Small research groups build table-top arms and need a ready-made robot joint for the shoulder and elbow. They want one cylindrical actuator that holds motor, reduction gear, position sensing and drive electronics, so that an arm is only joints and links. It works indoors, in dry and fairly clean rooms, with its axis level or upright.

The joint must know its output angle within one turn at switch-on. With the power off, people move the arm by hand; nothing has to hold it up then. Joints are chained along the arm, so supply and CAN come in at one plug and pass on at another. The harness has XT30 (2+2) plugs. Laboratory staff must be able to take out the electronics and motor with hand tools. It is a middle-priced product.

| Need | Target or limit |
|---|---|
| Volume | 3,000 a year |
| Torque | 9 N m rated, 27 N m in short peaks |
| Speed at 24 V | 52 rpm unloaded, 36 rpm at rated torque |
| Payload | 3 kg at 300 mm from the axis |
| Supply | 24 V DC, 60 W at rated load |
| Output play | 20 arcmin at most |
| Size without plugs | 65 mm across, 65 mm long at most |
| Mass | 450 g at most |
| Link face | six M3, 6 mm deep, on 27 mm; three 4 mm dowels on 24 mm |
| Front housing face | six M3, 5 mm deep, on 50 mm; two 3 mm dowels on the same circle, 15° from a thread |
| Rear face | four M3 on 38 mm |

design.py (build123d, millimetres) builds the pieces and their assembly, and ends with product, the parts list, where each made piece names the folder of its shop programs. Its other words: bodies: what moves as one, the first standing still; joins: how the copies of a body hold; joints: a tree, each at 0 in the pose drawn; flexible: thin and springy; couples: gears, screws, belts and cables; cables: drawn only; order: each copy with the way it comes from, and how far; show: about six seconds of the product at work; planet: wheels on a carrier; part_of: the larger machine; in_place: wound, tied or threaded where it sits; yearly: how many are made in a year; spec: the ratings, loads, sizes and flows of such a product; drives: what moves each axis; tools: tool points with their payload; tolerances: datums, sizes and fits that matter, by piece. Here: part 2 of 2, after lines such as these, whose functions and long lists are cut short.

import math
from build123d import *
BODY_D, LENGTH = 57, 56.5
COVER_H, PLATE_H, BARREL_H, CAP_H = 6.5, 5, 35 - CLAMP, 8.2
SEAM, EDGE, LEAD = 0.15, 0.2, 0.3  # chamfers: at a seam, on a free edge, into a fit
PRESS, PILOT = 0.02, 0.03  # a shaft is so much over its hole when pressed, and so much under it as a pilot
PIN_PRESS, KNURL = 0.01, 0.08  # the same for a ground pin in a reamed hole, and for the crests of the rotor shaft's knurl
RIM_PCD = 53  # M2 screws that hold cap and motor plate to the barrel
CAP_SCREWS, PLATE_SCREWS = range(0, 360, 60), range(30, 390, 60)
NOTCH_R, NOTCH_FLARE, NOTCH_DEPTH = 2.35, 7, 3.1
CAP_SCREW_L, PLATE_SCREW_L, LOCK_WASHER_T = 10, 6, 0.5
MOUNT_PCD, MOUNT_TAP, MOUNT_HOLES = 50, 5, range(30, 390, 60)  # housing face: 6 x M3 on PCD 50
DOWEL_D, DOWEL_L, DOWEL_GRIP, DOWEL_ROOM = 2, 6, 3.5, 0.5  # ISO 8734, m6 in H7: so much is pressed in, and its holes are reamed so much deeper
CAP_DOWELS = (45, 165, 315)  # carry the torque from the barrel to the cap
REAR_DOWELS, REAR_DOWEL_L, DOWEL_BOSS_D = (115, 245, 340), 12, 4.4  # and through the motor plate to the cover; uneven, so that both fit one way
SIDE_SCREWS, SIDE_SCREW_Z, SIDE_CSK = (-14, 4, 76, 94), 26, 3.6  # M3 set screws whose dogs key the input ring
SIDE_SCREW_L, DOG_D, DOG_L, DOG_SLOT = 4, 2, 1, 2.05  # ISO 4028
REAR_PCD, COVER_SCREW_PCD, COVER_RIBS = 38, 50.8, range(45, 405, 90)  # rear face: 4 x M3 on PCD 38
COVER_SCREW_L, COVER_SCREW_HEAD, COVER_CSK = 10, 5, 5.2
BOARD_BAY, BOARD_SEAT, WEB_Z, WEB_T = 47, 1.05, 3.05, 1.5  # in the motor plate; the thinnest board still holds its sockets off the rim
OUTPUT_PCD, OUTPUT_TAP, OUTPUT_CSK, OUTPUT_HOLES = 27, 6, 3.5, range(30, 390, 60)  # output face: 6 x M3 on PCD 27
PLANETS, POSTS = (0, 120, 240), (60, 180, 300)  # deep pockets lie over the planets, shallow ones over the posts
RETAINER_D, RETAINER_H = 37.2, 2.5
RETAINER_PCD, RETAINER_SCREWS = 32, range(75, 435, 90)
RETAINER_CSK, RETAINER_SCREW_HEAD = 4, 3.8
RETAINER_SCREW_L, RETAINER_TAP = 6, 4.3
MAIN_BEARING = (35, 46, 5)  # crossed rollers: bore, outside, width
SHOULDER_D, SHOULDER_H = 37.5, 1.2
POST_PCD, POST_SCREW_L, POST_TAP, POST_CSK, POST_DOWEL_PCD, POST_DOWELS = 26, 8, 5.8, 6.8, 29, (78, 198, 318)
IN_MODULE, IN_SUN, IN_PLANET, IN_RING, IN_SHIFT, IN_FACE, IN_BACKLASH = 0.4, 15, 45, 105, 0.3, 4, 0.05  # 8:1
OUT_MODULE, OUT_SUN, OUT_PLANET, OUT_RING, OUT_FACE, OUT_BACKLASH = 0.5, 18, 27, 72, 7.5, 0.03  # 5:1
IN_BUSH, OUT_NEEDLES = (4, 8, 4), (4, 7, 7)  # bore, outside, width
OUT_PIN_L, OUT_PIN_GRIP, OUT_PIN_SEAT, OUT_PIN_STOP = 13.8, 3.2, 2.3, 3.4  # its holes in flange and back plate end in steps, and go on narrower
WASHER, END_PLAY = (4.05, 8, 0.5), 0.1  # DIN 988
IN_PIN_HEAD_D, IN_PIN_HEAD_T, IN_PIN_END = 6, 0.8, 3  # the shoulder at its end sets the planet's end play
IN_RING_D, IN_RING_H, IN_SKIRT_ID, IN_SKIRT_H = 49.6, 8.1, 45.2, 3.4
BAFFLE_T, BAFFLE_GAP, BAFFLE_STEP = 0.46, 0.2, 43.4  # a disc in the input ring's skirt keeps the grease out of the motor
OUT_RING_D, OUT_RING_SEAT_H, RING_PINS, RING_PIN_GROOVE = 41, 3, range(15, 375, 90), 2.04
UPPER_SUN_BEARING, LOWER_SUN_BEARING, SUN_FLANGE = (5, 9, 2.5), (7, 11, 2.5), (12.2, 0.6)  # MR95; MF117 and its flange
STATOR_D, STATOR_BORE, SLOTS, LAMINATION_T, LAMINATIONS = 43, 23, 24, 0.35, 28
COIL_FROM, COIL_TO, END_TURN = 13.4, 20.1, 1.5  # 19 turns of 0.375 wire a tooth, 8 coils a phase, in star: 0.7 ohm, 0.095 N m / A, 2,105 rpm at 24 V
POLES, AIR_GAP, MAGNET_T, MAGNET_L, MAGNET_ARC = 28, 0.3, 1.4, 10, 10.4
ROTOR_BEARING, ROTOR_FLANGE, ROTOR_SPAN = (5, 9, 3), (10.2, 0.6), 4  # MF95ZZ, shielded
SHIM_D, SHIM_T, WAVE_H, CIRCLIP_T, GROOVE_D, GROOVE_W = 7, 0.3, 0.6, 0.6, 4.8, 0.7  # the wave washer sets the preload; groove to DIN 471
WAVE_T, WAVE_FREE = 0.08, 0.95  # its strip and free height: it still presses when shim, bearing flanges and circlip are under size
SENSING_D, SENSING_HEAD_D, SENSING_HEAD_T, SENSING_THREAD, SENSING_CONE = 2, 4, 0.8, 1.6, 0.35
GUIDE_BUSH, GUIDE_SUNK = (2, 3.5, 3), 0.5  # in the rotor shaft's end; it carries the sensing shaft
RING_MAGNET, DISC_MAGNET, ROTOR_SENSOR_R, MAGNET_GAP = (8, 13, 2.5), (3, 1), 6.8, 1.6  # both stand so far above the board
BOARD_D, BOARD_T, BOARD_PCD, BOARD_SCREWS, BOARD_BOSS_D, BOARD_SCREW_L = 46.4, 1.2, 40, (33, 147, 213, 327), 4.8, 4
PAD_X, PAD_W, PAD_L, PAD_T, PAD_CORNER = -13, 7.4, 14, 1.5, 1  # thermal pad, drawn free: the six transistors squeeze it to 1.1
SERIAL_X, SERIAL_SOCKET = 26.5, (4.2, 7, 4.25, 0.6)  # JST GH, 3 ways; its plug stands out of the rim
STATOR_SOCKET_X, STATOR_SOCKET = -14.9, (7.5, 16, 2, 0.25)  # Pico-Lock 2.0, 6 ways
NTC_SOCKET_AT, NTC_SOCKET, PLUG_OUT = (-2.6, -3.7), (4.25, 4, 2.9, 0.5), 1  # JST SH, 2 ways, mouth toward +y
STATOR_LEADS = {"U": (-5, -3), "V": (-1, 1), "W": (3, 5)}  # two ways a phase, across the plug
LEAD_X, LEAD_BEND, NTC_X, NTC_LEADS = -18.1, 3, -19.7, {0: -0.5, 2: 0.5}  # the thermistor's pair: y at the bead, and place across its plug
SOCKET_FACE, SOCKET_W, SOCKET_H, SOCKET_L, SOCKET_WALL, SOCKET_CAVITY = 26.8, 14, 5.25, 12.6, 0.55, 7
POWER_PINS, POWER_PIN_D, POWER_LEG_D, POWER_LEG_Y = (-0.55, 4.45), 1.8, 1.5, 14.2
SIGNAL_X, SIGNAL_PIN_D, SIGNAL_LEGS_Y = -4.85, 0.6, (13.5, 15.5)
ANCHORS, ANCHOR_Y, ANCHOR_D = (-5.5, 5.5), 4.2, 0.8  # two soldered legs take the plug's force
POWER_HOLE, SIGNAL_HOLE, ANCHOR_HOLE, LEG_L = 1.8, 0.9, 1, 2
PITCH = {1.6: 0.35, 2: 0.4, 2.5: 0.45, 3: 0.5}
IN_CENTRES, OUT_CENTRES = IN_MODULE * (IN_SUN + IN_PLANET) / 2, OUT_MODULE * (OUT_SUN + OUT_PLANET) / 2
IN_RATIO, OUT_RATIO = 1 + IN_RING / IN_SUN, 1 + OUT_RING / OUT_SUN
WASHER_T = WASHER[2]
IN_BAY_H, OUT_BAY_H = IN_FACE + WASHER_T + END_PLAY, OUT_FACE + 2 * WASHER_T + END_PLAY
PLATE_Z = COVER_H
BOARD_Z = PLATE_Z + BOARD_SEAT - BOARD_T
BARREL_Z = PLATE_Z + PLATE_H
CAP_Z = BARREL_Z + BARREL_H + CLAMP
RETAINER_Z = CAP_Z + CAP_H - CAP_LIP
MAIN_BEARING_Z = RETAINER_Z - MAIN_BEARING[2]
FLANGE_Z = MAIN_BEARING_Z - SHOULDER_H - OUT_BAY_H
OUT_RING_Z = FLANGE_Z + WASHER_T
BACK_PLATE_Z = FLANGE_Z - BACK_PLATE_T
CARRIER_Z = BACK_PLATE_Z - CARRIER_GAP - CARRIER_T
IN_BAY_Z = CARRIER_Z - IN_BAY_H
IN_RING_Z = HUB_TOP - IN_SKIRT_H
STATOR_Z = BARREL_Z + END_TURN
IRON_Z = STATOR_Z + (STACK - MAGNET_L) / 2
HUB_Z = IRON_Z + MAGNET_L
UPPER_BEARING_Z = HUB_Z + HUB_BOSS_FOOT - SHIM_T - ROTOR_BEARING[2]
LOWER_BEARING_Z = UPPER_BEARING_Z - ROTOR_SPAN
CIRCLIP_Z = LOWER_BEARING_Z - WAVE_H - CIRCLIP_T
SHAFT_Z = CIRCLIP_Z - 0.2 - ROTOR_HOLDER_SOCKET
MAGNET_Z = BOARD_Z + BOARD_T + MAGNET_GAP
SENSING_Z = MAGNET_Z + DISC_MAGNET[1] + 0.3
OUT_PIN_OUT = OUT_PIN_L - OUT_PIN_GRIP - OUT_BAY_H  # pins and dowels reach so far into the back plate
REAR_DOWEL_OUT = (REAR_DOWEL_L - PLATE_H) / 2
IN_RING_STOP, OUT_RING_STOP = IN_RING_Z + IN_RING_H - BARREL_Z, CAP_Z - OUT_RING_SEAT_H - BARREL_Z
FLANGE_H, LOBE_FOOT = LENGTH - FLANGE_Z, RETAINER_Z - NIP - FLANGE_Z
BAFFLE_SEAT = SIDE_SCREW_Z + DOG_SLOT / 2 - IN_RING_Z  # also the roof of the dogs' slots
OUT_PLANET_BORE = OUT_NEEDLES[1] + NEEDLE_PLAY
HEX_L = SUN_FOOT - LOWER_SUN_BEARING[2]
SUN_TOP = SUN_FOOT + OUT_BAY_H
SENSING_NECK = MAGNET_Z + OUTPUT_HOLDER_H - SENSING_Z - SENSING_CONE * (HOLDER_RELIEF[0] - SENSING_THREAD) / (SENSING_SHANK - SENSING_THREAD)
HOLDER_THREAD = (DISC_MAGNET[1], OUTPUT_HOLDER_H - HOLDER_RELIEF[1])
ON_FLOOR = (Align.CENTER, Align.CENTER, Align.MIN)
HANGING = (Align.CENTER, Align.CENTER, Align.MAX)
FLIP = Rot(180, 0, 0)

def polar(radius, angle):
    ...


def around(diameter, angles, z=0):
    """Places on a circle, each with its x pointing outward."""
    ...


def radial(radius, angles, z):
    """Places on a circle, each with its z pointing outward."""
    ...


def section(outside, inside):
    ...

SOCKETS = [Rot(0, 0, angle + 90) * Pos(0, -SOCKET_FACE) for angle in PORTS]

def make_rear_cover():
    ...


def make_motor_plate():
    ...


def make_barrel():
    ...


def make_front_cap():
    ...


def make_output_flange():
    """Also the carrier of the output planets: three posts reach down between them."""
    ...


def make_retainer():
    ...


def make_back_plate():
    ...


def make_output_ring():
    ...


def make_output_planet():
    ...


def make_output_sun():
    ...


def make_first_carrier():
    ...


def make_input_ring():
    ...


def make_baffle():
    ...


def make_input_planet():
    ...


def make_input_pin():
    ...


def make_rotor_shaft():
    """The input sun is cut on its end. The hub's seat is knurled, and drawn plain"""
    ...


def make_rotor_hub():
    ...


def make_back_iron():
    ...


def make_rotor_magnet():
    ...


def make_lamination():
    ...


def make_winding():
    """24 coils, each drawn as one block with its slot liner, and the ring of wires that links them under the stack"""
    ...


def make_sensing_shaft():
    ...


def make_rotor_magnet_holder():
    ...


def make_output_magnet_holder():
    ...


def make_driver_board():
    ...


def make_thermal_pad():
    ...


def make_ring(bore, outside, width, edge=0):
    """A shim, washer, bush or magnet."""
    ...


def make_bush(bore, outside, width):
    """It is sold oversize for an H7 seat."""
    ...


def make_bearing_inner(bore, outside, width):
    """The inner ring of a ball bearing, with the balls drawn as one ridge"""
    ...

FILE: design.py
def make_bearing_outer(bore, outside, width, flange=None):
    """The outer ring of a ball bearing; the flange lies at z = 0. Cage and shields are drawn as two lips on it"""
    lip, track = bore + 0.36 * (outside - bore), bore + 0.66 * (outside - bore) + 0.02
    foot = [(flange[0], 0), flange, (outside, flange[1])] if flange else [(outside, 0, SEAM)]
    near, far = 0.25 * width - 0.01, 0.75 * width + 0.01
    with BuildPart() as ring:
        revolve(section([*foot, (outside, width, SEAM)],
                        [(track + 0.2, 0), (track + 0.2, 0.2), (lip, 0.2), (lip, near), (track, near), (track, far), (lip, far),
                         (lip, width - 0.2), (track + 0.2, width - 0.2), (track + 0.2, width)]), Axis.Z)
    return ring.part


def make_main_bearing_inner():
    """The crossed rollers are drawn as one ridge"""
    bore, outside, width = MAIN_BEARING
    pitch, mid = (bore + outside) / 2, width / 2
    with BuildPart() as ring:
        revolve(section([(pitch - 0.5, 0), (pitch - 0.5, mid - 1.4), (pitch, mid - 1.4), (pitch + 2.8, mid), (pitch, mid + 1.4), (pitch - 0.5, mid + 1.4),
                         (pitch - 0.5, width)], [(bore, 0, EDGE), (bore, width, EDGE)]), Axis.Z)
    return ring.part


def make_main_bearing_outer():
    bore, outside, width = MAIN_BEARING
    pitch, mid = (bore + outside) / 2, width / 2
    with BuildPart() as ring:
        revolve(section([(outside, 0, EDGE), (outside, width, EDGE)],
                        [(pitch + 0.5, 0), (pitch + 0.5, mid - 1.17), (pitch + 2.84, mid), (pitch + 0.5, mid + 1.17), (pitch + 0.5, width)]), Axis.Z)
    return ring.part


def make_needle_cage(pin, bore, width):
    """Drawn as the sleeve that the needles sweep"""
    with BuildPart() as cage:
        revolve(section([(bore, 0, EDGE), (bore, width, EDGE)], [(pin, 0), (pin, width)]), Axis.Z)
    return cage.part


def make_dowel(d, length):
    with BuildPart() as pin:
        Cylinder(d / 2, length, align=ON_FLOOR)
        chamfer(pin.edges().filter_by(GeomType.CIRCLE), 0.08 * d)
    return pin.part


def make_socket_screw(d, length, head_d, head_h, key, washer):
    """The head bears on z = 0, through its captive lock washer."""
    top = washer + head_h
    with BuildPart() as screw:
        revolve(section([(d, -length + washer, 0.1 * d), (d, 0), (head_d, 0), (head_d, washer - 0.1), (head_d - 0.3, washer), (head_d, washer + 0.1),
                         (head_d, top, 0.08 * head_h)], [(0, -length + washer), (0, top)]), Axis.Z)
        with BuildSketch(Plane.XY.offset(top)):
            RegularPolygon(key / 2, 6, major_radius=False)
        extrude(amount=-0.55 * d, mode=Mode.SUBTRACT)
    return screw.part


def make_button_screw(length):
    """M2, head 3.5 x 1.3, key 1.3."""
    with BuildPart() as screw:
        revolve(section([(2, -length, 0.2), (2, 0), (3.5, 0), (3.5, 1.3)], [(0, -length), (0, 1.3)]), Axis.Z)
        fillet(screw.edges().sort_by(Axis.Z)[-1], 0.9)
        with BuildSketch(Plane.XY.offset(1.3)):
            RegularPolygon(1.3 / 2, 6, major_radius=False)
        extrude(amount=-0.8, mode=Mode.SUBTRACT)
    return screw.part


def make_countersunk_screw(d, length, head_d, key):
    with BuildPart() as screw:
        revolve(section([(d, -length, 0.1 * d), (d, (d - head_d) / 2), (head_d, 0)], [(0, -length), (0, 0)]), Axis.Z)
        with BuildSketch():
            RegularPolygon(key / 2, 6, major_radius=False)
        extrude(amount=-0.36 * d, mode=Mode.SUBTRACT)
    return screw.part


def make_set_screw():
    """M3, key 1.5; the shoulder behind its dog bears on the input ring."""
    with BuildPart() as screw:
        revolve(section([(DOG_D, -SIDE_SCREW_L, 0.1), (DOG_D, DOG_L - SIDE_SCREW_L), (3, DOG_L - SIDE_SCREW_L, LEAD), (3, 0, LEAD)], [(0, -SIDE_SCREW_L), (0, 0)]), Axis.Z)
        with BuildSketch():
            RegularPolygon(1.5 / 2, 6, major_radius=False)
        extrude(amount=-1.2, mode=Mode.SUBTRACT)
    return screw.part

def make_circlip():
    """DIN 471, 5 x 0.6, sprung into its groove."""
    inner, lug, band, lug_w, gap = GROOVE_D / 2, 2.5, 1.1, 1.7, 0.8
    across = (gap + lug_w) / 2
    with BuildPart() as ring:
        with BuildSketch():
            with Locations((0, 0.2 * band)):
                Circle(inner + 0.8 * band)
            with Locations((-across, -0.6 * inner), (across, -0.6 * inner)):
                Rectangle(lug_w, inner + lug, align=(Align.CENTER, Align.MAX))
            Circle(inner + lug, mode=Mode.INTERSECT)
            Circle(inner, mode=Mode.SUBTRACT)
            Rectangle(gap, inner + 2 * lug, align=(Align.CENTER, Align.MAX), mode=Mode.SUBTRACT)
            with Locations((-across, -3.7), (across, -3.7)):
                Circle(0.5, mode=Mode.SUBTRACT)
        extrude(amount=CIRCLIP_T)
    return ring.part


def make_wave_washer():
    """Three waves, drawn at the working height."""
    wave = (WAVE_H - WAVE_T) / 2
    inner, outer = (Edge.make_spline([(*polar(d / 2, a), wave + wave * math.cos(math.radians(3 * a))) for a in range(0, 360, 10)], periodic=True) for d in (5.2, 6.8))
    with BuildPart() as washer:
        extrude(Face.make_surface_from_curves(inner, outer), amount=WAVE_T, dir=(0, 0, 1))
    return washer.part


def socket_contacts(grown=0):
    """Two power pins and two signal pins, with their legs bent up into the board."""
    mid = -SOCKET_H / 2
    pins = [*[(x, mid, POWER_LEG_Y, POWER_LEG_D, 1.5) for x in POWER_PINS],
            *[(SIGNAL_X, mid + rise, y, SIGNAL_PIN_D, 3.5) for rise, y in zip((1, -1), SIGNAL_LEGS_Y)]]
    with BuildPart(mode=Mode.PRIVATE) as contacts:
        for x, z, y, d, tip in pins:
            with BuildLine() as path:
                FilletPolyline((x, tip, z), (x, y, z), (x, y, LEG_L), radius=0.7 * d)
            with BuildSketch(Plane((x, tip, z), z_dir=(0, 1, 0))):
                Circle(d / 2 + grown)
            sweep(path=path.line)
    return contacts.part


def make_power_socket():
    """The nylon body hangs under the board, z = 0, with its mouth at y = 0."""
    left, right, high, key = POWER_PINS[0] - 2.1, SOCKET_W / 2 - SOCKET_WALL, SOCKET_H / 2 - SOCKET_WALL, 1
    with BuildPart() as body:
        Box(SOCKET_W, SOCKET_L, SOCKET_H, align=(Align.CENTER, Align.MIN, Align.MAX))
        fillet(body.edges().filter_by(Axis.Y), 0.3)
        with BuildSketch(Plane((0, 0, -SOCKET_H / 2), x_dir=(1, 0, 0), z_dir=(0, -1, 0))):
            Polygon((right, -high), (right, high), (left + key, high), (left, high - key), (left, key - high), (left + key, -high), align=None)
            with Locations((SIGNAL_X, 0)):
                Rectangle(2 * (right + SIGNAL_X), 2 * high)
        extrude(amount=-SOCKET_CAVITY, mode=Mode.SUBTRACT)
        chamfer([e for wire in body.faces().sort_by(Axis.Y)[0].inner_wires() for e in wire.edges()], SEAM)
        add(socket_contacts(), mode=Mode.SUBTRACT)
        with Locations([(x, ANCHOR_Y) for x in ANCHORS]):  # the metal anchors are drawn as part of the body
            Cylinder(ANCHOR_D / 2, LEG_L, align=ON_FLOOR)
    return body.part


def make_power_pin():
    """A gilded pin, split in four."""
    mid = -SOCKET_H / 2
    with BuildPart() as pin:
        add(socket_contacts().solids().sort_by(Axis.X)[-1].moved(Pos(-POWER_PINS[1], 0, 0)))
        with Locations(Pos(0, 0.5, mid) * Rot(-90, 0, 0)):
            Cylinder(POWER_PIN_D / 2, SOCKET_CAVITY - 0.5, align=ON_FLOOR)
        fillet(pin.edges().filter_by(GeomType.CIRCLE).sort_by(Axis.Y)[0], 0.55)
        with Locations([Pos(0, 0, mid) * Rot(0, turn, 0) for turn in (45, 135)]):
            Box(0.2, 9, 2 * POWER_PIN_D, mode=Mode.SUBTRACT)
    return pin.part


def make_signal_pin(k):
    """The upper (0) or lower (1) CAN pin."""
    with BuildPart() as pin:
        add(socket_contacts().solids().sort_by(SortBy.VOLUME)[k])
    return pin.part


def make_small_socket(depth, width, height, wall):
    """A surface-mount socket that hangs under the board, z = 0, with its mouth at x = 0 facing +x and a keyway in its floor."""
    with BuildPart() as socket:
        Box(depth, width, height, align=(Align.MAX, Align.CENTER, Align.MAX))
        with Locations((0, 0, -height / 2)):
            Box(depth - 1.2, width - 2, height - 2 * wall, align=(Align.MAX, Align.CENTER, Align.CENTER), mode=Mode.SUBTRACT)
        with Locations((0, 0, -height)):
            Box(depth / 2, 1.2, wall, align=(Align.MAX, Align.CENTER, Align.MIN), mode=Mode.SUBTRACT)
    return socket.part


def make_small_plug(depth, width, height, wall):
    """Drawn in its socket, with the rib that keys it."""
    with BuildPart() as plug:
        with Locations((PLUG_OUT, 0, -height / 2)):
            Box(depth - 1.2 + PLUG_OUT, width - 2 + PRESS, height - 2 * wall + PRESS, align=(Align.MAX, Align.CENTER, Align.CENTER))
        with Locations((PLUG_OUT, 0, -height)):
            Box(depth / 2 + PLUG_OUT - 0.1, 1.1, 2 * wall, align=(Align.MAX, Align.CENTER, Align.MIN))
    return plug.part


def make_thermistor():
    with BuildPart() as bead:
        Box(2, 4.2, 0.6, align=HANGING)
        fillet(bead.edges().filter_by(Axis.Z), 0.6)
    return bead.part


if __name__ == "__main__":
    cap_screw = make_socket_screw(2, CAP_SCREW_L, 3.8, 2, 1.5, LOCK_WASHER_T)
    plate_screw, board_screw, side_screw = make_button_screw(PLATE_SCREW_L), make_button_screw(BOARD_SCREW_L), make_set_screw()
    retainer_screw = make_countersunk_screw(2, RETAINER_SCREW_L, RETAINER_SCREW_HEAD, 1.3)
    cover_screw = make_countersunk_screw(2.5, COVER_SCREW_L, COVER_SCREW_HEAD, 1.5)
    post_screw = make_countersunk_screw(3, POST_SCREW_L, 6.72, 2)
    dowel, rear_dowel, washer = make_dowel(DOWEL_D + PIN_PRESS, DOWEL_L), make_dowel(DOWEL_D + PIN_PRESS, REAR_DOWEL_L), make_ring(*WASHER)
    output_planet, output_needles, output_pin = make_output_planet(), make_needle_cage(*OUT_NEEDLES), make_dowel(OUT_NEEDLES[0], OUT_PIN_L)
    input_planet, input_bush, input_pin = make_input_planet(), make_bush(*IN_BUSH), make_input_pin()
    rotor_inner, rotor_outer = make_bearing_inner(*ROTOR_BEARING), make_bearing_outer(*ROTOR_BEARING, ROTOR_FLANGE)
    rotor_bearings = [Pos(0, 0, LOWER_BEARING_Z), Pos(0, 0, UPPER_BEARING_Z + ROTOR_BEARING[2]) * FLIP]
    lamination, magnet, power_socket, power_pin = make_lamination(), make_rotor_magnet(), make_power_socket(), make_power_pin()
    can_high, can_low = make_signal_pin(0), make_signal_pin(1)
    sockets = [Pos(0, 0, BOARD_Z) * place for place in SOCKETS]
    stator_socket, ntc_socket = Pos(STATOR_SOCKET_X, 0, BOARD_Z) * Rot(0, 0, 180), Pos(*NTC_SOCKET_AT, BOARD_Z) * Rot(0, 0, 90)
    out_stations, in_stations = around(2 * OUT_CENTRES, PLANETS, FLANGE_Z), around(2 * IN_CENTRES, PLANETS, IN_BAY_Z)

    assembly = Compound(children=[
        Pos(0, 0, BARREL_Z) * make_barrel(),  # Barrel-1
        Pos(0, 0, CAP_Z) * make_front_cap(),  # Front cap-1
        Pos(0, 0, PLATE_Z) * make_motor_plate(),  # Motor plate-1
        Pos(0, 0, 0) * make_rear_cover(),  # Rear cover-1
        *[place * cap_screw for place in around(RIM_PCD, CAP_SCREWS, CAP_Z + CAP_H - NOTCH_DEPTH)],  # Cap screw
        *[place * FLIP * plate_screw for place in around(RIM_PCD, PLATE_SCREWS, PLATE_Z + NOTCH_DEPTH)],  # Plate screw
        *[place * FLIP * cover_screw for place in around(COVER_SCREW_PCD, COVER_RIBS, (COVER_CSK - COVER_SCREW_HEAD) / 2)],  # Cover screw
        *[place * side_screw for place in radial((IN_RING_D - PILOT) / 2 + SIDE_SCREW_L - DOG_L, SIDE_SCREWS, SIDE_SCREW_Z)],  # Side screw
        *[place * dowel for place in around(RIM_PCD, CAP_DOWELS, BARREL_Z + BARREL_H - DOWEL_GRIP)],  # Cap dowel
        *[place * rear_dowel for place in around(RIM_PCD, REAR_DOWELS, PLATE_Z - REAR_DOWEL_OUT)],  # Rear dowel
        Pos(0, 0, FLANGE_Z) * make_output_flange(),  # Output flange-1
        Pos(0, 0, RETAINER_Z) * make_retainer(),  # Retainer-1
        *[place * retainer_screw for place in around(RETAINER_PCD, RETAINER_SCREWS, RETAINER_Z + RETAINER_H - (RETAINER_CSK - RETAINER_SCREW_HEAD) / 2)],  # Retainer screw
        Pos(0, 0, MAIN_BEARING_Z) * make_main_bearing_inner(),  # Main bearing inner ring-1
        Pos(0, 0, MAIN_BEARING_Z) * make_main_bearing_outer(),  # Main bearing outer ring-1
        Pos(0, 0, OUT_RING_Z) * make_output_ring(),  # Output ring gear-1
        *[place * dowel for place in around(MAIN_BEARING[1], RING_PINS, BARREL_Z + OUT_RING_STOP - DOWEL_GRIP)],  # Ring pin
        *[place * Pos(0, 0, -OUT_PIN_OUT) * output_pin for place in out_stations],  # Output planet pin
        *[place * Pos(0, 0, (OUT_BAY_H - OUT_FACE) / 2) * output_planet for place in out_stations],  # Output planet
        *[place * Pos(0, 0, (OUT_BAY_H - OUT_NEEDLES[2]) / 2) * output_needles for place in out_stations],  # Output needle cage
        *[place * Pos(0, 0, z) * washer for z in (0, OUT_BAY_H - WASHER_T) for place in out_stations],  # Output thrust washer
        Pos(0, 0, BACK_PLATE_Z) * make_back_plate(),  # Back plate-1
        *[place * dowel for place in around(POST_DOWEL_PCD, POST_DOWELS, FLANGE_Z - OUT_PIN_OUT)],  # Post dowel
        *[place * FLIP * post_screw for place in around(POST_PCD, POSTS, BACK_PLATE_Z + (POST_CSK - 6.72) / 2)],  # Post screw
        Pos(0, 0, CARRIER_Z) * make_output_sun(),  # Output sun-1
        Pos(0, 0, CARRIER_Z + SUN_TOP) * make_bearing_inner(*UPPER_SUN_BEARING),  # Upper sun bearing inner ring-1
        Pos(0, 0, CARRIER_Z + SUN_TOP) * make_bearing_outer(*UPPER_SUN_BEARING),  # Upper sun bearing outer ring-1
        Pos(0, 0, CARRIER_Z + HEX_L) * make_bearing_inner(*LOWER_SUN_BEARING),  # Lower sun bearing inner ring-1
        Pos(0, 0, CARRIER_Z + HEX_L) * make_bearing_outer(*LOWER_SUN_BEARING, SUN_FLANGE),  # Lower sun bearing outer ring-1
        Pos(0, 0, CARRIER_Z) * make_first_carrier(),  # First carrier-1
        *[place * Pos(0, 0, -IN_PIN_HEAD_T) * input_pin for place in in_stations],  # Input planet pin
        *[place * Pos(0, 0, END_PLAY / 2) * input_planet for place in in_stations],  # Input planet
        *[place * Pos(0, 0, END_PLAY / 2) * input_bush for place in in_stations],  # Input planet bush
        *[place * Pos(0, 0, IN_BAY_H - WASHER_T) * washer for place in in_stations],  # Input thrust washer
        Pos(0, 0, IN_RING_Z) * make_input_ring(),  # Input ring gear-1
        Pos(0, 0, IN_RING_Z + BAFFLE_SEAT - BAFFLE_T) * make_baffle(),  # Grease baffle-1
        Pos(0, 0, SHAFT_Z) * make_rotor_shaft(),  # Rotor shaft-1
        Pos(0, 0, SHAFT_Z + GUIDE_SUNK) * make_bush(*GUIDE_BUSH),  # Guide bush-1
        Pos(0, 0, HUB_Z) * make_rotor_hub(),  # Rotor hub-1
        Pos(0, 0, IRON_Z) * make_back_iron(),  # Rotor back iron-1
        *[place * magnet for place in around(0, [k * 360 / POLES for k in range(POLES)], IRON_Z)],  # Rotor magnet
        *[place * rotor_inner for place in rotor_bearings],  # Rotor bearing inner ring
        *[place * rotor_outer for place in rotor_bearings],  # Rotor bearing outer ring
        Pos(0, 0, UPPER_BEARING_Z + ROTOR_BEARING[2]) * make_ring(ROTOR_BEARING[0] + 0.05, SHIM_D, SHIM_T),  # Rotor shim-1
        Pos(0, 0, CIRCLIP_Z + CIRCLIP_T) * make_wave_washer(),  # Wave washer-1
        Pos(0, 0, CIRCLIP_Z) * make_circlip(),  # Circlip-1
        *[Pos(0, 0, STATOR_Z + k * LAMINATION_T) * lamination for k in range(LAMINATIONS)],  # Stator lamination
        Pos(0, 0, STATOR_Z) * make_winding(),  # Stator winding-1
        Pos(NTC_X, sum(NTC_LEADS) / 2, STATOR_Z - END_TURN) * make_thermistor(),  # Thermistor-1
        Pos(0, 0, MAGNET_Z) * make_rotor_magnet_holder(),  # Ring magnet holder-1
        Pos(0, 0, MAGNET_Z) * make_ring(*RING_MAGNET, EDGE),  # Encoder ring magnet-1
        Pos(0, 0, SENSING_Z) * make_sensing_shaft(),  # Sensing shaft-1
        Pos(0, 0, MAGNET_Z) * make_output_magnet_holder(),  # Disc magnet holder-1
        Pos(0, 0, MAGNET_Z) * make_ring(0, *DISC_MAGNET, SEAM),  # Encoder disc magnet-1
        Pos(0, 0, BOARD_Z) * make_driver_board(),  # Driver board-1
        *[place * FLIP * board_screw for place in around(BOARD_PCD, BOARD_SCREWS, BOARD_Z)],  # Board screw
        Pos(PAD_X, 0, PLATE_Z + WEB_Z - PAD_T) * make_thermal_pad(),  # Thermal pad-1
        *[place * power_socket for place in sockets],  # Power socket
        *[place * Pos(x, 0, 0) * power_pin for place in sockets for x in POWER_PINS],  # Power pin
        *[place * can_high for place in sockets],  # CAN high pin
        *[place * can_low for place in sockets],  # CAN low pin
        Pos(SERIAL_X, 0, BOARD_Z) * make_small_socket(*SERIAL_SOCKET),  # Serial socket-1
        stator_socket * make_small_socket(*STATOR_SOCKET),  # Stator socket-1
        stator_socket * make_small_plug(*STATOR_SOCKET),  # Stator plug-1
        ntc_socket * make_small_socket(*NTC_SOCKET),  # Thermistor socket-1
        ntc_socket * make_small_plug(*NTC_SOCKET),  # Thermistor plug-1
    ])


def copies(name, count, first=1):
    return [f"{name}-{k}" for k in range(first, first + count)]


def screw(name, d, length, grams):
    return {"bought": name, "material": "alloy steel 12.9", "finish": "blackened steel", "grams": grams,
            "threads": [{"male": True, "d": d, "pitch": PITCH[d], "from": [0, 0, 0], "to": [0, 0, -length]}]}


def steel(name, grams):
    return {"bought": name, "material": "bearing steel", "finish": "ground steel", "grams": grams}


def stator_lead(y, colour):
    """From the winding through the motor plate, round a loop of 20 mm that gives the plug its travel, and into the back of the plug."""
    top, r = STATOR_Z - END_TURN, LEAD_BEND
    way = [(LEAD_X, top, BELOW), (LEAD_X - r, top - r, [-1, 0, 0]), (LEAD_X - 2 * r, top - 2 * r, BELOW), (LEAD_X - r, top - 3 * r, [1, 0, 0]),
           (STATOR_SOCKET_X - PLUG_OUT, BOARD_Z - STATOR_SOCKET[2] / 2, [1, 0, 0])]
    return {"d": 0.9, "finish": colour, "through": [["housing", [x, y, z], heading] for x, z, heading in way]}


def thermistor_lead(y, across):
    """Down between the phase leads, under their socket, and round into its own plug."""
    low, (x, mouth) = BOARD_Z - STATOR_SOCKET[2] - 0.6, NTC_SOCKET_AT
    way = [([NTC_X, y, STATOR_Z - END_TURN - 0.6], BELOW), ([NTC_X, y, low + LEAD_BEND], BELOW), ([NTC_X + LEAD_BEND, y, low], [1, 0, 0]),
           ([STATOR_SOCKET_X + STATOR_SOCKET[0], y, low], [1, 0, 0]), ([x + across, mouth + PLUG_OUT, BOARD_Z - NTC_SOCKET[2] / 2], [0, -1, 0])]
    return {"d": 0.6, "finish": "white plastic", "through": [["housing", at, heading] for at, heading in way]}


def put(names, way, travel):
    return {"put": names if isinstance(names, list) else [names], "from": way, "travel": travel}


ABOVE, BELOW, AXIS = [0, 0, 1], [0, 0, -1], [0, 0, 1]
BLACK = "#1b1c20 anodised aluminium"
XT30 = "AMASS XT30PW(2+2)-M power and signal socket, 15 A"
DOWEL, SHIM = "hardened dowel pin 2 m6 x 6, steel, ISO 8734", "hardened shim ring 4 x 8 x 0.5, steel, DIN 988"
MAIN = "crossed roller bearing 35 x 46 x 5, CRBT355A"
STATOR, MAGNETS = copies("Stator lamination", LAMINATIONS), copies("Rotor magnet", POLES)
SOCKET_PARTS = [[f"Power socket-{k}", f"Power pin-{2 * k - 1}", f"Power pin-{2 * k}", f"CAN high pin-{k}", f"CAN low pin-{k}"] for k in (1, 2)]

product = {
    "name": "Robot joint actuator, 57 mm, 40:1 planetary",
    "yearly": 3000,
    "part_of": "robot arm",
    "pieces": {
        "Barrel": {"folder": "barrel", "material": "aluminium 6061-T6", "finish": BLACK},
        "Front cap": {"folder": "front_cap", "material": "aluminium 6061-T6", "finish": BLACK},
        "Motor plate": {"folder": "motor_plate", "material": "aluminium 6061-T6", "finish": BLACK},
        "Rear cover": {"folder": "rear_cover", "material": "aluminium 6061-T6", "finish": BLACK},
        "Output flange": {"folder": "output_flange", "material": "aluminium 7075-T6", "finish": "bright aluminium"},
        "Retainer": {"folder": "retainer", "material": "aluminium 6061-T6", "finish": BLACK},
        "Back plate": {"folder": "back_plate", "material": "aluminium 7075-T6", "finish": "bright aluminium"},
        "Output ring gear": {"folder": "output_ring", "material": "alloy steel 42CrMo4", "finish": "steel"},
        "Output planet": {"folder": "output_planet", "material": "case-hardening steel 16MnCr5", "finish": "steel"},
        "Output sun": {"folder": "output_sun", "material": "case-hardening steel 16MnCr5", "finish": "steel"},
        "First carrier": {"folder": "first_carrier", "material": "alloy steel 42CrMo4", "finish": "steel"},
        "Input ring gear": {"folder": "input_ring", "material": "alloy steel 42CrMo4", "finish": "steel"},
        "Input planet": {"folder": "input_planet", "material": "case-hardening steel 16MnCr5", "finish": "steel"},
        "Input planet pin": {"folder": "input_pin", "material": "bearing steel 100Cr6", "finish": "ground steel"},
        "Grease baffle": {"folder": "baffle", "material": "aluminium 5052-H32", "finish": "aluminium"},
        "Rotor shaft": {"folder": "rotor_shaft", "material": "case-hardening steel 16MnCr5", "finish": "steel"},
        "Rotor hub": {"folder": "rotor_hub", "material": "aluminium 6061-T6", "finish": "aluminium"},
        "Rotor back iron": {"folder": "back_iron", "material": "mild steel S235", "finish": "nickel"},
        "Stator lamination": {"folder": "lamination", "material": "electrical steel M270-35A", "finish": "steel"},
        "Sensing shaft": {"folder": "sensing_shaft", "material": "stainless steel 304", "finish": "stainless steel",
                          "threads": [{"male": True, "d": SENSING_THREAD, "pitch": PITCH[SENSING_THREAD], "from": [0, 0, 0], "to": [0, 0, SENSING_NECK - PITCH[SENSING_THREAD]]}]},
        "Ring magnet holder": {"folder": "rotor_magnet_holder", "material": "brass C360", "finish": "brass"},
        "Disc magnet holder": {"folder": "output_magnet_holder", "material": "brass C360", "finish": "brass",
                               "threads": [{"male": False, "d": SENSING_THREAD, "pitch": PITCH[SENSING_THREAD], "from": [0, 0, HOLDER_THREAD[0]], "to": [0, 0, HOLDER_THREAD[1]]}]},
        "Driver board": {"folder": "driver_board", "material": "FR4", "finish": "green"},
        "Thermal pad": {"folder": "thermal_pad", "material": "silicone", "finish": "light blue rubber"},
        "Stator winding": {"bought": "enamelled copper wire 0.375, class H, wound as a three-phase motor winding of 19 turns a tooth, 24 V 2.6 A", "material": "copper", "finish": "copper", "grams": 14},
        "Rotor magnet": {"bought": "arc magnet R23.2 x 1.4 x 10, N42SH, poles in turn", "material": "neodymium magnet", "finish": "nickel", "grams": 0.43},
        "Thermistor": {"bought": "NTC thermistor 10k, film type", "material": "polyimide", "finish": "orange plastic", "grams": 0.02},
        "Encoder ring magnet": {"bought": "ring magnet 13 x 8 x 2.5, 14 poles on its face, neodymium N42SH", "material": "neodymium magnet", "finish": "nickel", "grams": 1.55},
        "Encoder disc magnet": {"bought": "disc magnet 3 x 1, magnetised across, neodymium N35SH", "material": "neodymium magnet", "finish": "nickel", "grams": 0.05},
        "Main bearing inner ring": steel(MAIN, 11),
        "Main bearing outer ring": steel(MAIN, 11),
        "Rotor bearing inner ring": steel("flanged ball bearing MF95ZZ, 5 x 9 x 3", 0.3),
        "Rotor bearing outer ring": steel("flanged ball bearing MF95ZZ, 5 x 9 x 3", 0.45),
        "Upper sun bearing inner ring": steel("ball bearing MR95, 5 x 9 x 2.5", 0.25),
        "Upper sun bearing outer ring": steel("ball bearing MR95, 5 x 9 x 2.5", 0.3),
        "Lower sun bearing inner ring": steel("flanged ball bearing MF117, 7 x 11 x 2.5", 0.3),
        "Lower sun bearing outer ring": steel("flanged ball bearing MF117, 7 x 11 x 2.5", 0.45),
        "Output needle cage": steel("needle roller bearing cage K 4 x 7 x 7", 0.5),
        "Input planet bush": {"bought": "sintered bronze bush 4 x 8 x 4", "material": "sintered bronze SINT-A50, oil-soaked", "finish": "bronze", "grams": 1},
        "Guide bush": {"bought": "wrapped composite bush 2 x 3.5 x 3", "material": "mild steel strip with sintered bronze and PTFE lining", "finish": "tin-plated steel", "grams": 0.14},
        "Output thrust washer": steel(SHIM, 0.15),
        "Input thrust washer": steel(SHIM, 0.15),
        "Rotor shim": steel("shim ring 5 x 7 x 0.3, steel", 0.04),
        "Output planet pin": steel("hardened needle roller 4 x 13.8, steel, DIN 5402", 1.35),
        "Ring pin": steel(DOWEL, 0.15),
        "Cap dowel": steel(DOWEL, 0.15),
        "Post dowel": steel(DOWEL, 0.15),
        "Rear dowel": steel("hardened dowel pin 2 m6 x 12, steel, ISO 8734", 0.3),
        "Wave washer": {"bought": f"wave spring washer 5.2 x 6.8 x {WAVE_T}, {WAVE_FREE} high when free, 4 N", "material": "spring steel", "finish": "bright steel", "grams": 0.01, "flexible": True},
        "Circlip": {"bought": "shaft circlip DIN 471 5 x 0.6, groove 4.8 x 0.7", "material": "spring steel", "finish": "blackened spring steel", "grams": 0.09, "flexible": True},
        "Cap screw": screw("socket cap screw M2 x 10 with captive lock washer", 2, CAP_SCREW_L - LOCK_WASHER_T, 0.37),
        "Plate screw": screw("button head socket screw M2 x 6", 2, PLATE_SCREW_L, 0.19),
        "Retainer screw": screw("countersunk socket screw M2 x 6, head 3.8", 2, RETAINER_SCREW_L, 0.15),
        "Board screw": screw("button head socket screw M2 x 4", 2, BOARD_SCREW_L, 0.15),
        "Cover screw": screw("countersunk socket screw DIN 7991 M2.5 x 10", 2.5, COVER_SCREW_L, 0.38),
        "Side screw": screw("dog point set screw ISO 4028 M3 x 4", 3, SIDE_SCREW_L - DOG_L, 0.13),
        "Post screw": {"bought": "ISO10642 M3x8", "finish": "blackened steel"},
        "Power socket": {"bought": XT30, "material": "PA6", "finish": "black plastic", "grams": 0.7},
        "Power pin": {"bought": XT30, "material": "brass", "finish": "gold", "grams": 0.3},
        "CAN high pin": {"bought": XT30, "material": "brass", "finish": "gold", "grams": 0.03},
        "CAN low pin": {"bought": XT30, "material": "brass", "finish": "gold", "grams": 0.04},
        "Serial socket": {"bought": "JST GH socket SM03B-GHS-TB, 3 ways", "material": "PA9T", "finish": "ivory plastic", "grams": 0.15},
        "Stator socket": {"bought": "Molex Pico-Lock 2.0 socket, 6 ways, 4.5 A each", "material": "LCP", "finish": "black plastic", "grams": 0.3},
        "Stator plug": {"bought": "Molex Pico-Lock 2.0 keyed plug, 6 ways, 4.5 A each", "material": "PA66", "finish": "ivory plastic", "grams": 0.25},
        "Thermistor socket": {"bought": "JST SH socket SM02B-SRSS-TB, 2 ways", "material": "PA9T", "finish": "ivory plastic", "grams": 0.05},
        "Thermistor plug": {"bought": "JST SH keyed plug SHR-02V-S, 2 ways", "material": "PBT", "finish": "white plastic", "grams": 0.02},
    },
    # Needles, washers and the circlip creep round at speeds of their own; they are listed with their pins and shafts
    "bodies": {
        "housing": ["Barrel-1"],
        "output": ["Output flange-1", "Retainer-1", *copies("Retainer screw", 4), "Main bearing inner ring-1", "Back plate-1", *copies("Post screw", 3),
                   *copies("Post dowel", 3), *copies("Output planet pin", 3), *copies("Output needle cage", 3), *copies("Output thrust washer", 6),
                   "Upper sun bearing outer ring-1", "Lower sun bearing outer ring-1", "Sensing shaft-1", "Disc magnet holder-1", "Encoder disc magnet-1"],
        "first carrier": ["First carrier-1", "Output sun-1", "Upper sun bearing inner ring-1", "Lower sun bearing inner ring-1",
                          *copies("Input planet pin", 3), *copies("Input thrust washer", 3)],
        "rotor": ["Rotor shaft-1", "Rotor hub-1", "Rotor back iron-1", *MAGNETS, *copies("Rotor bearing inner ring", 2), "Rotor shim-1",
                  "Wave washer-1", "Circlip-1", "Guide bush-1", "Ring magnet holder-1", "Encoder ring magnet-1"],
        **{f"output planet {k}": [f"Output planet-{k}"] for k in (1, 2, 3)},
        **{f"input planet {k}": [f"Input planet-{k}", f"Input planet bush-{k}"] for k in (1, 2, 3)},
    },
    # Every screw goes in with thread-locking compound. Teeth, needles and bearings are greased for life, above the baffle.
    "joins": [
        *[[pin, "Barrel-1", "press"] for pin in (*copies("Ring pin", 4), *copies("Cap dowel", 3))],
        *[[pin, "Motor plate-1", "press"] for pin in copies("Rear dowel", 3)],
        ["Output ring gear-1", "Barrel-1", "glue"],  # it slides onto its four pins, which carry the torque; retaining compound fills the play
        ["Main bearing inner ring-1", "Output flange-1", "press"],  # a light transition fit, which the retainer clamps
        *[[pin, "Output flange-1", "press"] for pin in (*copies("Output planet pin", 3), *copies("Post dowel", 3))],
        ["Upper sun bearing outer ring-1", "Output flange-1", "glue"],
        ["Lower sun bearing outer ring-1", "Back plate-1", "glue"],
        ["Output sun-1", "First carrier-1", "press"],  # the hexagon carries the torque
        *[[pin, "First carrier-1", "press"] for pin in copies("Input planet pin", 3)],
        *[[f"Input planet bush-{k}", f"Input planet-{k}", "press"] for k in (1, 2, 3)],
        ["Grease baffle-1", "Input ring gear-1", "glue"],
        ["Guide bush-1", "Rotor shaft-1", "press"],
        ["Rotor hub-1", "Rotor shaft-1", "press"],  # on a knurl
        ["Rotor hub-1", "Rotor back iron-1", "glue"],
        *[[magnet, "Rotor back iron-1", "glue"] for magnet in MAGNETS],
        *[[ring, "Motor plate-1", "glue"] for ring in copies("Rotor bearing outer ring", 2)],
        *[[upper, lower, "glue"] for lower, upper in zip(STATOR, STATOR[1:])],  # bonding varnish, baked on a mandrel that has the post's flat
        *[[sheet, "Motor plate-1", "glue"] for sheet in STATOR],
        ["Stator winding-1", STATOR[0], "glue"],  # wound round the whole stack and varnished
        ["Thermistor-1", "Stator winding-1", "glue"],
        ["Ring magnet holder-1", "Rotor shaft-1", "glue"],
        ["Encoder ring magnet-1", "Ring magnet holder-1", "glue"],
        ["Sensing shaft-1", "Output flange-1", "press"],
        ["Encoder disc magnet-1", "Disc magnet holder-1", "glue"],
        ["Thermal pad-1", "Motor plate-1", "glue"],  # by its self-adhesive face
        *[[socket, "Driver board-1", "solder"] for socket in ("Power socket-1", "Power socket-2", "Serial socket-1", "Stator socket-1", "Thermistor socket-1")],
        ["Stator plug-1", "Stator socket-1", "press"],  # it latches at both sides, and the latches are not drawn
        ["Thermistor plug-1", "Thermistor socket-1", "press"],
    ],
    "joints": [
        {"name": "output", "type": "hinge", "on": "housing", "moves": "output", "at": [0, 0, MAIN_BEARING_Z + MAIN_BEARING[2] / 2], "axis": AXIS},
        {"name": "first carrier", "type": "hinge", "on": "output", "moves": "first carrier", "at": [0, 0, FLANGE_Z + OUT_BAY_H / 2], "axis": AXIS},
        {"name": "rotor", "type": "hinge", "on": "housing", "moves": "rotor", "at": [0, 0, UPPER_BEARING_Z], "axis": AXIS},
        *[{"name": f"output planet {k}", "type": "hinge", "on": "output", "moves": f"output planet {k}",
           "at": [*polar(OUT_CENTRES, angle), FLANGE_Z + OUT_BAY_H / 2], "axis": AXIS} for k, angle in enumerate(PLANETS, 1)],
        *[{"name": f"input planet {k}", "type": "hinge", "on": "first carrier", "moves": f"input planet {k}",
           "at": [*polar(IN_CENTRES, angle), IN_BAY_Z + IN_BAY_H / 2], "axis": AXIS} for k, angle in enumerate(PLANETS, 1)],
    ],
    # Each angle is counted on the body that carries the joint: for one turn of the output, the first carrier makes 4 on it (5 in all) and the rotor 40.
    # The rotor drives; the couples are listed backward from the output, which is the controlled axis
    "couples": [
        *[{"follows": f"output planet {k}", "drive": "output", "ratio": -OUT_RING / OUT_PLANET, "between": [f"Output planet-{k}", "Output ring gear-1"], "planet": True} for k in (1, 2, 3)],
        {"follows": "first carrier", "drive": "output planet 1", "ratio": -OUT_PLANET / OUT_SUN, "between": ["Output sun-1", "Output planet-1"], "planet": True},
        *[{"follows": f"input planet {k}", "drive": "first carrier", "ratio": -IN_RING / IN_PLANET * OUT_RATIO / (OUT_RATIO - 1),
           "between": [f"Input planet-{k}", "Input ring gear-1"], "planet": True} for k in (1, 2, 3)],
        {"follows": "rotor", "drive": "input planet 1", "ratio": -IN_RATIO * IN_PLANET / IN_RING, "between": ["Rotor shaft-1", "Input planet-1"], "planet": True},
    ],
    "drives": [{"joint": "output", "by": ["Stator winding-1", "Rotor magnet-1"], "rated": 9, "peak": 27, "speed": 312, "brake": False}],
    "tools": [{"on": "Output flange-1", "at": [0, 0, LENGTH], "payload_kg": 3}],  # at the end of a 300 mm link, which the user bolts on

    # Rails: 24 V, 2.5 A rated and 8 A peak, comes in at either XT30 socket and passes on to the other; it feeds the bridge and its gate driver.
    #        3.3 V, 0.2 A, from the step-down converter, feeds the controller, the CAN transceiver, both encoder chips and the lamps.
    # Motor: three half bridges on the board drive U, V and W, each through two ways of the stator plug and two leads of AWG 24: 4.2 A a way at stall, where the controller holds the winding to 8.4 A.
    #        Their gate driver is strapped for six PWM inputs; in a short circuit it shuts them off by itself and tells the controller.
    # Winding thermistor: two leads to a plug of its own, read by the controller. Both encoder chips sit on the board, under their magnets, on SPI.
    # Braking: from 32 V the controller shorts the winding through the lower transistors, so that what the load gives back heats the winding.
    #          The surge diode conducts from 33 V and clamps at 48 V, under the 50 V of the capacitors. The supply's fuse guards the chain.
    # There is no brake, fan or stop input: the machine's stop switch cuts the 24 V.
    "cables": [
        *[stator_lead(y, colour) for phase, colour in (("U", "red plastic"), ("V", "yellow plastic"), ("W", "blue plastic")) for y in STATOR_LEADS[phase]],
        *[thermistor_lead(y, across) for y, across in NTC_LEADS.items()],
    ],
    "order": [
        {"put": ["Barrel-1"]},
        put([*copies("Ring pin", 4), *copies("Cap dowel", 3)], ABOVE, 8),
        put("Output ring gear-1", ABOVE, 12),
        {"group": "output carrier", "steps": [  # built on the flange's face, posts up
            {"put": ["Output flange-1"]},
            put([*copies("Output planet pin", 3), *copies("Post dowel", 3)], BELOW, 16),
            put(["Upper sun bearing inner ring-1", "Upper sun bearing outer ring-1"], BELOW, 16),
            put(copies("Output thrust washer", 3, 4), BELOW, 14),
            put(copies("Output needle cage", 3), BELOW, 14),
            put(copies("Output planet", 3), BELOW, 14),
            put(copies("Output thrust washer", 3), BELOW, 6),
            put("Back plate-1", BELOW, 6),
            put(copies("Post screw", 3), BELOW, 10),
            put(["Main bearing inner ring-1", "Main bearing outer ring-1"], ABOVE, 10),
            put("Retainer-1", ABOVE, 5),
            put(copies("Retainer screw", 4), ABOVE, 8),
        ]},
        put("@output carrier", ABOVE, 16),
        put("Front cap-1", ABOVE, 12),
        put(copies("Cap screw", 6), ABOVE, 16),
        *[{"group": f"input planet {k}", "steps": [  # the pin holds its planet and washer together, and is pressed home on an anvil under the carrier's arm
            {"put": [f"Input planet-{k}"]},
            put(f"Input planet bush-{k}", ABOVE, 5),
            put(f"Input planet pin-{k}", BELOW, 8),
            put(f"Input thrust washer-{k}", ABOVE, 4),
        ]} for k in (1, 2, 3)],
        {"group": "first carrier", "steps": [
            {"put": ["Output sun-1"]},
            put(["Lower sun bearing inner ring-1", "Lower sun bearing outer ring-1"], BELOW, 7),
            put("First carrier-1", BELOW, 6),
            *[put(f"@input planet {k}", BELOW, 4) for k in (1, 2, 3)],
        ]},
        put("@first carrier", BELOW, 40),
        put("Input ring gear-1", BELOW, 24),
        *[put(f"Side screw-{k}", [*polar(1, angle), 0], 8) for k, angle in enumerate(SIDE_SCREWS, 1)],
        put("Grease baffle-1", BELOW, 18),
        {"group": "stator", "steps": [  # stacked, wound, terminated and tested on its own
            {"put": [STATOR[0]]},
            *[put(sheet, ABOVE, 2) for sheet in STATOR[1:]],
            {"put": ["Stator winding-1"], "in_place": "wound"},
            put("Thermistor-1", BELOW, 3),
        ]},
        {"group": "rotor", "steps": [
            {"put": ["Rotor shaft-1"]},
            put("Rotor hub-1", BELOW, 16),
            put("Rotor back iron-1", BELOW, 12),
            put(MAGNETS, BELOW, 12),
            put("Rotor shim-1", BELOW, 14),
        ]},
        {"group": "motor", "steps": [
            {"put": ["Motor plate-1"]},
            put(copies("Rear dowel", 3), BELOW, 10),
            put("@stator", ABOVE, 14),
            put(["Rotor bearing inner ring-1", "Rotor bearing outer ring-1"], BELOW, 16),
            put(["Rotor bearing inner ring-2", "Rotor bearing outer ring-2"], ABOVE, 5),
            put("@rotor", ABOVE, 14),
            put("Wave washer-1", BELOW, 12),
            put("Circlip-1", BELOW, 12),
            put("Guide bush-1", BELOW, 12),  # it swells the journal, so it follows the bearings; the sun's end stands on an anvil
            put("Ring magnet holder-1", BELOW, 12),
            put("Encoder ring magnet-1", BELOW, 8),
        ]},
        put("@motor", BELOW, 24),
        put(copies("Plate screw", 6), BELOW, 10),
        put("Sensing shaft-1", ABOVE, 48),
        put("Disc magnet holder-1", BELOW, 8),  # unscrewed, it frees the motor for service
        put("Encoder disc magnet-1", BELOW, 6),
        put("Thermal pad-1", BELOW, 5),
        {"group": "drive", "steps": [
            {"put": ["Driver board-1"]},
            *[put(parts, BELOW, 4) for parts in SOCKET_PARTS],
            put(["Serial socket-1", "Stator socket-1", "Thermistor socket-1"], BELOW, 4),
        ]},
        put("@drive", BELOW, 6),
        put(copies("Board screw", 4), BELOW, 6),
        put("Stator plug-1", [-1, 0, 0], 7),
        put("Thermistor plug-1", [0, 1, 0], 4),
        put("Rear cover-1", BELOW, 8),
        put(copies("Cover screw", 4), BELOW, 12),
    ],
    "tolerances": {
        "Output flange": {"datums": [[SHOULDER_D / 2 - 0.5, 0, OUT_BAY_H + SHOULDER_H], [MAIN_BEARING[0] / 2, 0, LOBE_FOOT - 2]],
                          "features": [{"at": [RETAINER_PCD / 2, 0, LOBE_FOOT], "place": 0.02}]},
        "Output planet": {"features": [{"at": [OUT_PLANET_BORE / 2, 0, OUT_FACE / 2], "size": "JS6"}]},
    },
    "show": [{"move": {"output": 180}, "seconds": 2}, {"move": {"output": -90}, "seconds": 2}, {"move": {"output": 360}, "seconds": 2.5}],
    "spec": {
        "size": [BODY_D, BODY_D, LENGTH], "grams": 405, "volts": 24, "watts": 60,
        "mates": [["Output flange-1", f"PCD {OUTPUT_PCD}"], ["Front cap-1", f"PCD {MOUNT_PCD}"], ["Rear cover-1", f"PCD {REAR_PCD}"]],
        "loads": [{"joint": "output", "newton_metres": 27}],
    },
}
